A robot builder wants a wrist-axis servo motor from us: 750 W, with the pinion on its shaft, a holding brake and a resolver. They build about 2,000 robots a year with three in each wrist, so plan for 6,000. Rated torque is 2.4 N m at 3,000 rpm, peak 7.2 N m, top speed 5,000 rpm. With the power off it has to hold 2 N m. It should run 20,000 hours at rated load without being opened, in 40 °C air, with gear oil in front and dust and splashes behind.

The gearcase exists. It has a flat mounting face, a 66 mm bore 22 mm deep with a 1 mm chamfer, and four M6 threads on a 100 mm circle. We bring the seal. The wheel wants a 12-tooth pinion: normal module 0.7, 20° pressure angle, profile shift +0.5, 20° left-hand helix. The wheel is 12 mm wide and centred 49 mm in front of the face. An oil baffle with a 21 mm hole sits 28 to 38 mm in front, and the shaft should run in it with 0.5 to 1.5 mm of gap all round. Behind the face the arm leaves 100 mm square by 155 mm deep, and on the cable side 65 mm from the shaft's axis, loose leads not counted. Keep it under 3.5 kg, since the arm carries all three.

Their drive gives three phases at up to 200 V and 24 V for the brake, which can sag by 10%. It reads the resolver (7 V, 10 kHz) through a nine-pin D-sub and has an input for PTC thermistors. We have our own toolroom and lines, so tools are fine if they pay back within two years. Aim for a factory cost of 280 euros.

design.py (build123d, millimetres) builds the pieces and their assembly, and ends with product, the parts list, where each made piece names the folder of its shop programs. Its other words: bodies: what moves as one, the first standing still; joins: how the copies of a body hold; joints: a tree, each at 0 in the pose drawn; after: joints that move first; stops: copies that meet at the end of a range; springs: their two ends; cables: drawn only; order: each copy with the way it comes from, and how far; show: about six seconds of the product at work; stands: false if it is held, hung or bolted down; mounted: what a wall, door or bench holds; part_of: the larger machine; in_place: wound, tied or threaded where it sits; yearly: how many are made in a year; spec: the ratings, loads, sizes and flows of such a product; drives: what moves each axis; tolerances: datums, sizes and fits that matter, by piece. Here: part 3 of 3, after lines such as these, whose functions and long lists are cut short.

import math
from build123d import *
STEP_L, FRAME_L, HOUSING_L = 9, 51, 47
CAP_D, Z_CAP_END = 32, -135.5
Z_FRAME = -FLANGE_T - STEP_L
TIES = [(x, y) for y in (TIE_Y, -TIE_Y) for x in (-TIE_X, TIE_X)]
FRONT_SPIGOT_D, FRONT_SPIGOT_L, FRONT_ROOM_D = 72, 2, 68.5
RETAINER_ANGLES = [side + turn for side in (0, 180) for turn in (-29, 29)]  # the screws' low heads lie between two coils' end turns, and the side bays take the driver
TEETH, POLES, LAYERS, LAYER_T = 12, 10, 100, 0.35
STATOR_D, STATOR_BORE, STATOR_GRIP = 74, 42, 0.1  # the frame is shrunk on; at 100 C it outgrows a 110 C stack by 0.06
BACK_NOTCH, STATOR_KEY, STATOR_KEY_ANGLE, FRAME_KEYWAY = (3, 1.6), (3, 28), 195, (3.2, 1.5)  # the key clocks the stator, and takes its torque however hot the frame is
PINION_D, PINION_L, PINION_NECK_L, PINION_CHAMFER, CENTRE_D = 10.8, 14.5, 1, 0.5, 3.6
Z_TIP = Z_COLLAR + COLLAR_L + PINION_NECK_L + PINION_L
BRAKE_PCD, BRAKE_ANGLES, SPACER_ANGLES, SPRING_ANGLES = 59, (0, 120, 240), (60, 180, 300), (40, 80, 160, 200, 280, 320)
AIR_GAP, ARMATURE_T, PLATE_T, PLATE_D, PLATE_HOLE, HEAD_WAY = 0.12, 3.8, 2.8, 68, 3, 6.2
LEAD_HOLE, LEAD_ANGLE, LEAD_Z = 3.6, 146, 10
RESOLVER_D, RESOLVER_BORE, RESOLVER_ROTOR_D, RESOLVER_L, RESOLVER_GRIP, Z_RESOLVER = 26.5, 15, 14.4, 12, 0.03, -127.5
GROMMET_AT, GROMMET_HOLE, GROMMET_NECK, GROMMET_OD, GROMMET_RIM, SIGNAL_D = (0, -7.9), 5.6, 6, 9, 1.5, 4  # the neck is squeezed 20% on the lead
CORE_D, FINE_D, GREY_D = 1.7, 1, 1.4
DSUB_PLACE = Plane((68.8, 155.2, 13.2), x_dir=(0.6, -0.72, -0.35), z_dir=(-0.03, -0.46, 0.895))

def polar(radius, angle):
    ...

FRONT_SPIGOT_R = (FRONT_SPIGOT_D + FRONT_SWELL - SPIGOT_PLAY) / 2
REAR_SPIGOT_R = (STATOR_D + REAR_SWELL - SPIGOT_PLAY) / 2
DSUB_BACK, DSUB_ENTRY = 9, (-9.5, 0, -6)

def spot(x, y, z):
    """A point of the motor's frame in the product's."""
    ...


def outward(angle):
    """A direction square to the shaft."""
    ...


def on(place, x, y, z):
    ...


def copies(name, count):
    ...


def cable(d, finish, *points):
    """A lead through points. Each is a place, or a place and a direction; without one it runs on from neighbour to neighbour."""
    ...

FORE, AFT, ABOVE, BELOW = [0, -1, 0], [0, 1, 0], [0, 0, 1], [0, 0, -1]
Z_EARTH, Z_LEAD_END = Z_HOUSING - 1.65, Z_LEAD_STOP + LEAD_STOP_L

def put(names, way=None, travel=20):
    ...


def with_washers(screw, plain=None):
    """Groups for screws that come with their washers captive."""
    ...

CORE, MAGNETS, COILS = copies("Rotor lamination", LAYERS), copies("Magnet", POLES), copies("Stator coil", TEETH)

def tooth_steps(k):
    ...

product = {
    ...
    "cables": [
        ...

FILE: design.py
        cable(SIGNAL_D, "#e6e6dc plastic", (spot(*GROMMET_AT, Z_LEAD_END), AFT), (spot(*GROMMET_AT, Z_CAP_END - GROMMET_RIM), AFT), ((4.6, 148.3, 32.4), (0.6, 0.5, -0.62)),
              (17, 155, 22), (30, 162, 15.5), (46, 168.5, 12.5), (on(DSUB_PLACE, *DSUB_ENTRY), list(DSUB_PLACE.x_dir))),
        # Each of the resolver's three pairs is drawn as one wire
        *(cable(FINE_D, "#e6e6dc plastic", *((spot(GROMMET_AT[0] + x, GROMMET_AT[1] + y, z), FORE) for z in (Z_LEAD_END, Z_RESOLVER))) for x, y in (polar(1.4, a) for a in (225, 270, 315))),
    ],
    "order": [
        *(tooth_steps(k) for k in range(TEETH)),
        *with_washers("Tie screw", "Tie washer"), *with_washers("Cap screw", "Cap washer"), *with_washers("Earth screw"), *with_washers("Resolver screw", "End washer"),
        {"group": "stator", "steps": [
            # The teeth are closed up in a ring fixture, along their tongues; the frame goes on at 180 C
            put("@tooth 1"), *(put(f"@tooth {k + 1}", AFT, 60) for k in range(1, TEETH)),
            put("Retaining ring-1", AFT, 12), put("Retaining ring-2", FORE, 12), put("Stator key-1", outward(STATOR_KEY_ANGLE), 5),
            put(copies("Thermistor", 3), AFT, 10), put("Connection board-1", AFT, 10), put("Stator frame-1", FORE, 60), put("Dowel-2", AFT, 10),
            # The cable, still bare at its far end, is joined here, and a comb holds its cores in line with the rear housing's notch
            put("Earth terminal-1", AFT), put("@earth screw 1", AFT)]},
        {"group": "rotor", "steps": [  # the core is stacked to height, 35 at most, so a sheet may be left out
            put("Shaft-1"), put("Balancing ring-1", AFT, 115), put("Rotor key-1", (1, 0, 0)),
            *(put(name, AFT, 110) for name in CORE),
            *(put(name, outward(360 / POLES * k), 10) for k, name in enumerate(MAGNETS)),
            put("Balancing ring-2", AFT, 75), put("Core circlip-1", AFT, 75), put("Magnet sleeve-1", AFT, 115),
            put("Hub key-1", (1, 0, 0)), put("Brake hub-1", AFT, 65), put("Hub circlip-1", AFT, 55), put(["Rear bearing inner-1", "Rear bearing outer-1"], AFT, 30)]},
        {"group": "brake", "steps": [  # a press holds the plate down for its screws; the gap is gauged from the rim, 0.09 to 0.15
            put("Brake body-1"), put("Dowel-3", AFT, 10), put("Brake coil-1", FORE), put("Lead bush-1", outward(LEAD_ANGLE), 10),
            put(copies("Brake spring", 6), FORE), put(copies("Brake spacer", 3), FORE), put("Brake armature-1", FORE), put("Friction disc-1", FORE), put("Brake plate-1", FORE),
            put(copies("Plate screw", 3), FORE, 25)]},
        {"group": "rear housing", "steps": [
            put("Rear housing-1"), put("Wave washer-1", FORE, 50), put("@brake", FORE, 45), put(copies("Brake screw", 3), FORE, 45), {"put": ["Wire sealant-1"], "in_place": "poured"}]},
        {"group": "cap", "steps": [  # the set screw goes in with thread sealant
            put("Resolver cap-1"), put("Grommet-1", AFT, 6), put("Lead stop-1", FORE), put("Resolver stator-1", FORE), put("Set screw-1", (-1, 0, 0)), put("Cap O-ring-1", FORE, 10)]},
        {"group": "outlet", "steps": [put("Outlet cover-1"), put("Cable sleeve-1", FORE, 6), {"put": ["Cable stop-1"], "in_place": "tied"}]},
        {"group": "bracket", "steps": [
            put("Front bracket-1"), put("Dowel-1", AFT), put(["Front bearing inner-1", "Front bearing outer-1"], AFT, 30), put("Bearing retainer-1", AFT), put(copies("Retainer screw", len(RETAINER_ANGLES)), AFT, 25)]},
        put("@rotor"),  # it stands tail down in the press, on a tube at the resolver's shoulder, which lies clear behind the rear bearing
        put("@bracket", FORE, 80),  # a tube through the seal's bore presses on the inner ring
        put("Bearing circlip-1", FORE, 54), put("Shaft seal-1", FORE, 48),  # a fork under the flange backs the seal
        put("Pinion collar-1", FORE, 35),  # its 2.6 kN go down the shaft into the tube, so no bearing feels the press
        put("@stator", AFT, 120),  # on a guide, with the rotor held between its centres
        put("@rear housing", AFT, 70),  # 24 V on the brake frees the disc to find the hub
        *(put(f"@tie screw {k + 1}", AFT, 110) for k in range(len(TIES))),
        put("Resolver rotor-1", AFT), put("@resolver screw 1", AFT), put("@cap", AFT), *(put(f"@cap screw {k + 1}", AFT, 25) for k in range(len(BRAKE_ANGLES))),
        # Gasket and cover come down over the cable's bare end; the plugs are crimped on after them
        put("Outlet gasket-1", ABOVE, 5), put("@outlet", ABOVE, 10), put(copies("Outlet screw", 2), ABOVE, 25),  # with thread-locking adhesive
        put("Flange O-ring-1", FORE, 25),
        put("Heat-shrink-1", ABOVE), put("Power plug-1", AFT), put(["Signal plug shell-1", "Signal plug insert-1"], ABOVE), {"put": ["Cable tie-1"], "in_place": "tied"},
    ],
    "show": [
        {"move": {"brake": AIR_GAP}, "seconds": 0.4},
        {"move": {"shaft": 720}, "seconds": 2.2},
        {"move": {"shaft": -360}, "seconds": 2.2},
        {"move": {"shaft": 0}, "seconds": 1},
        {"move": {"brake": 0}, "seconds": 0.4},
    ],
    "tolerances": {  # the two spigots centre the rotor in the stator
        "Stator frame": {"features": [{"at": [0, FRONT_SPIGOT_D / 2, FRAME_L - 1], "size": "H7"}, {"at": [0, STATOR_D / 2, 1], "size": "H7"}]},
        "Front bracket": {"features": [{"at": [0, -FRONT_SPIGOT_R, Z_FRAME - 1], "size": [-0.016, 0.016]}]},
        "Rear housing": {"features": [{"at": [0, -REAR_SPIGOT_R, 1], "size": "js6"}]},
    },
    "spec": {
        "grams": 3000,
        "volts": 200,
        "watts": 750,
        "mates": [["Front bracket-1", "PCD 100"]],
        "loads": [{"joint": "shaft", "newton_metres": 7.2}, {"on": "Shaft-1", "newtons": 1730, "way": BELOW, "at": spot(0, 0, Z_TIP - PINION_L / 2)},
                  {"on": "Shaft-1", "newtons": 590, "way": AFT, "at": spot(0, 0, Z_TIP)}],  # the tooth force at peak torque, across and along
    },
}
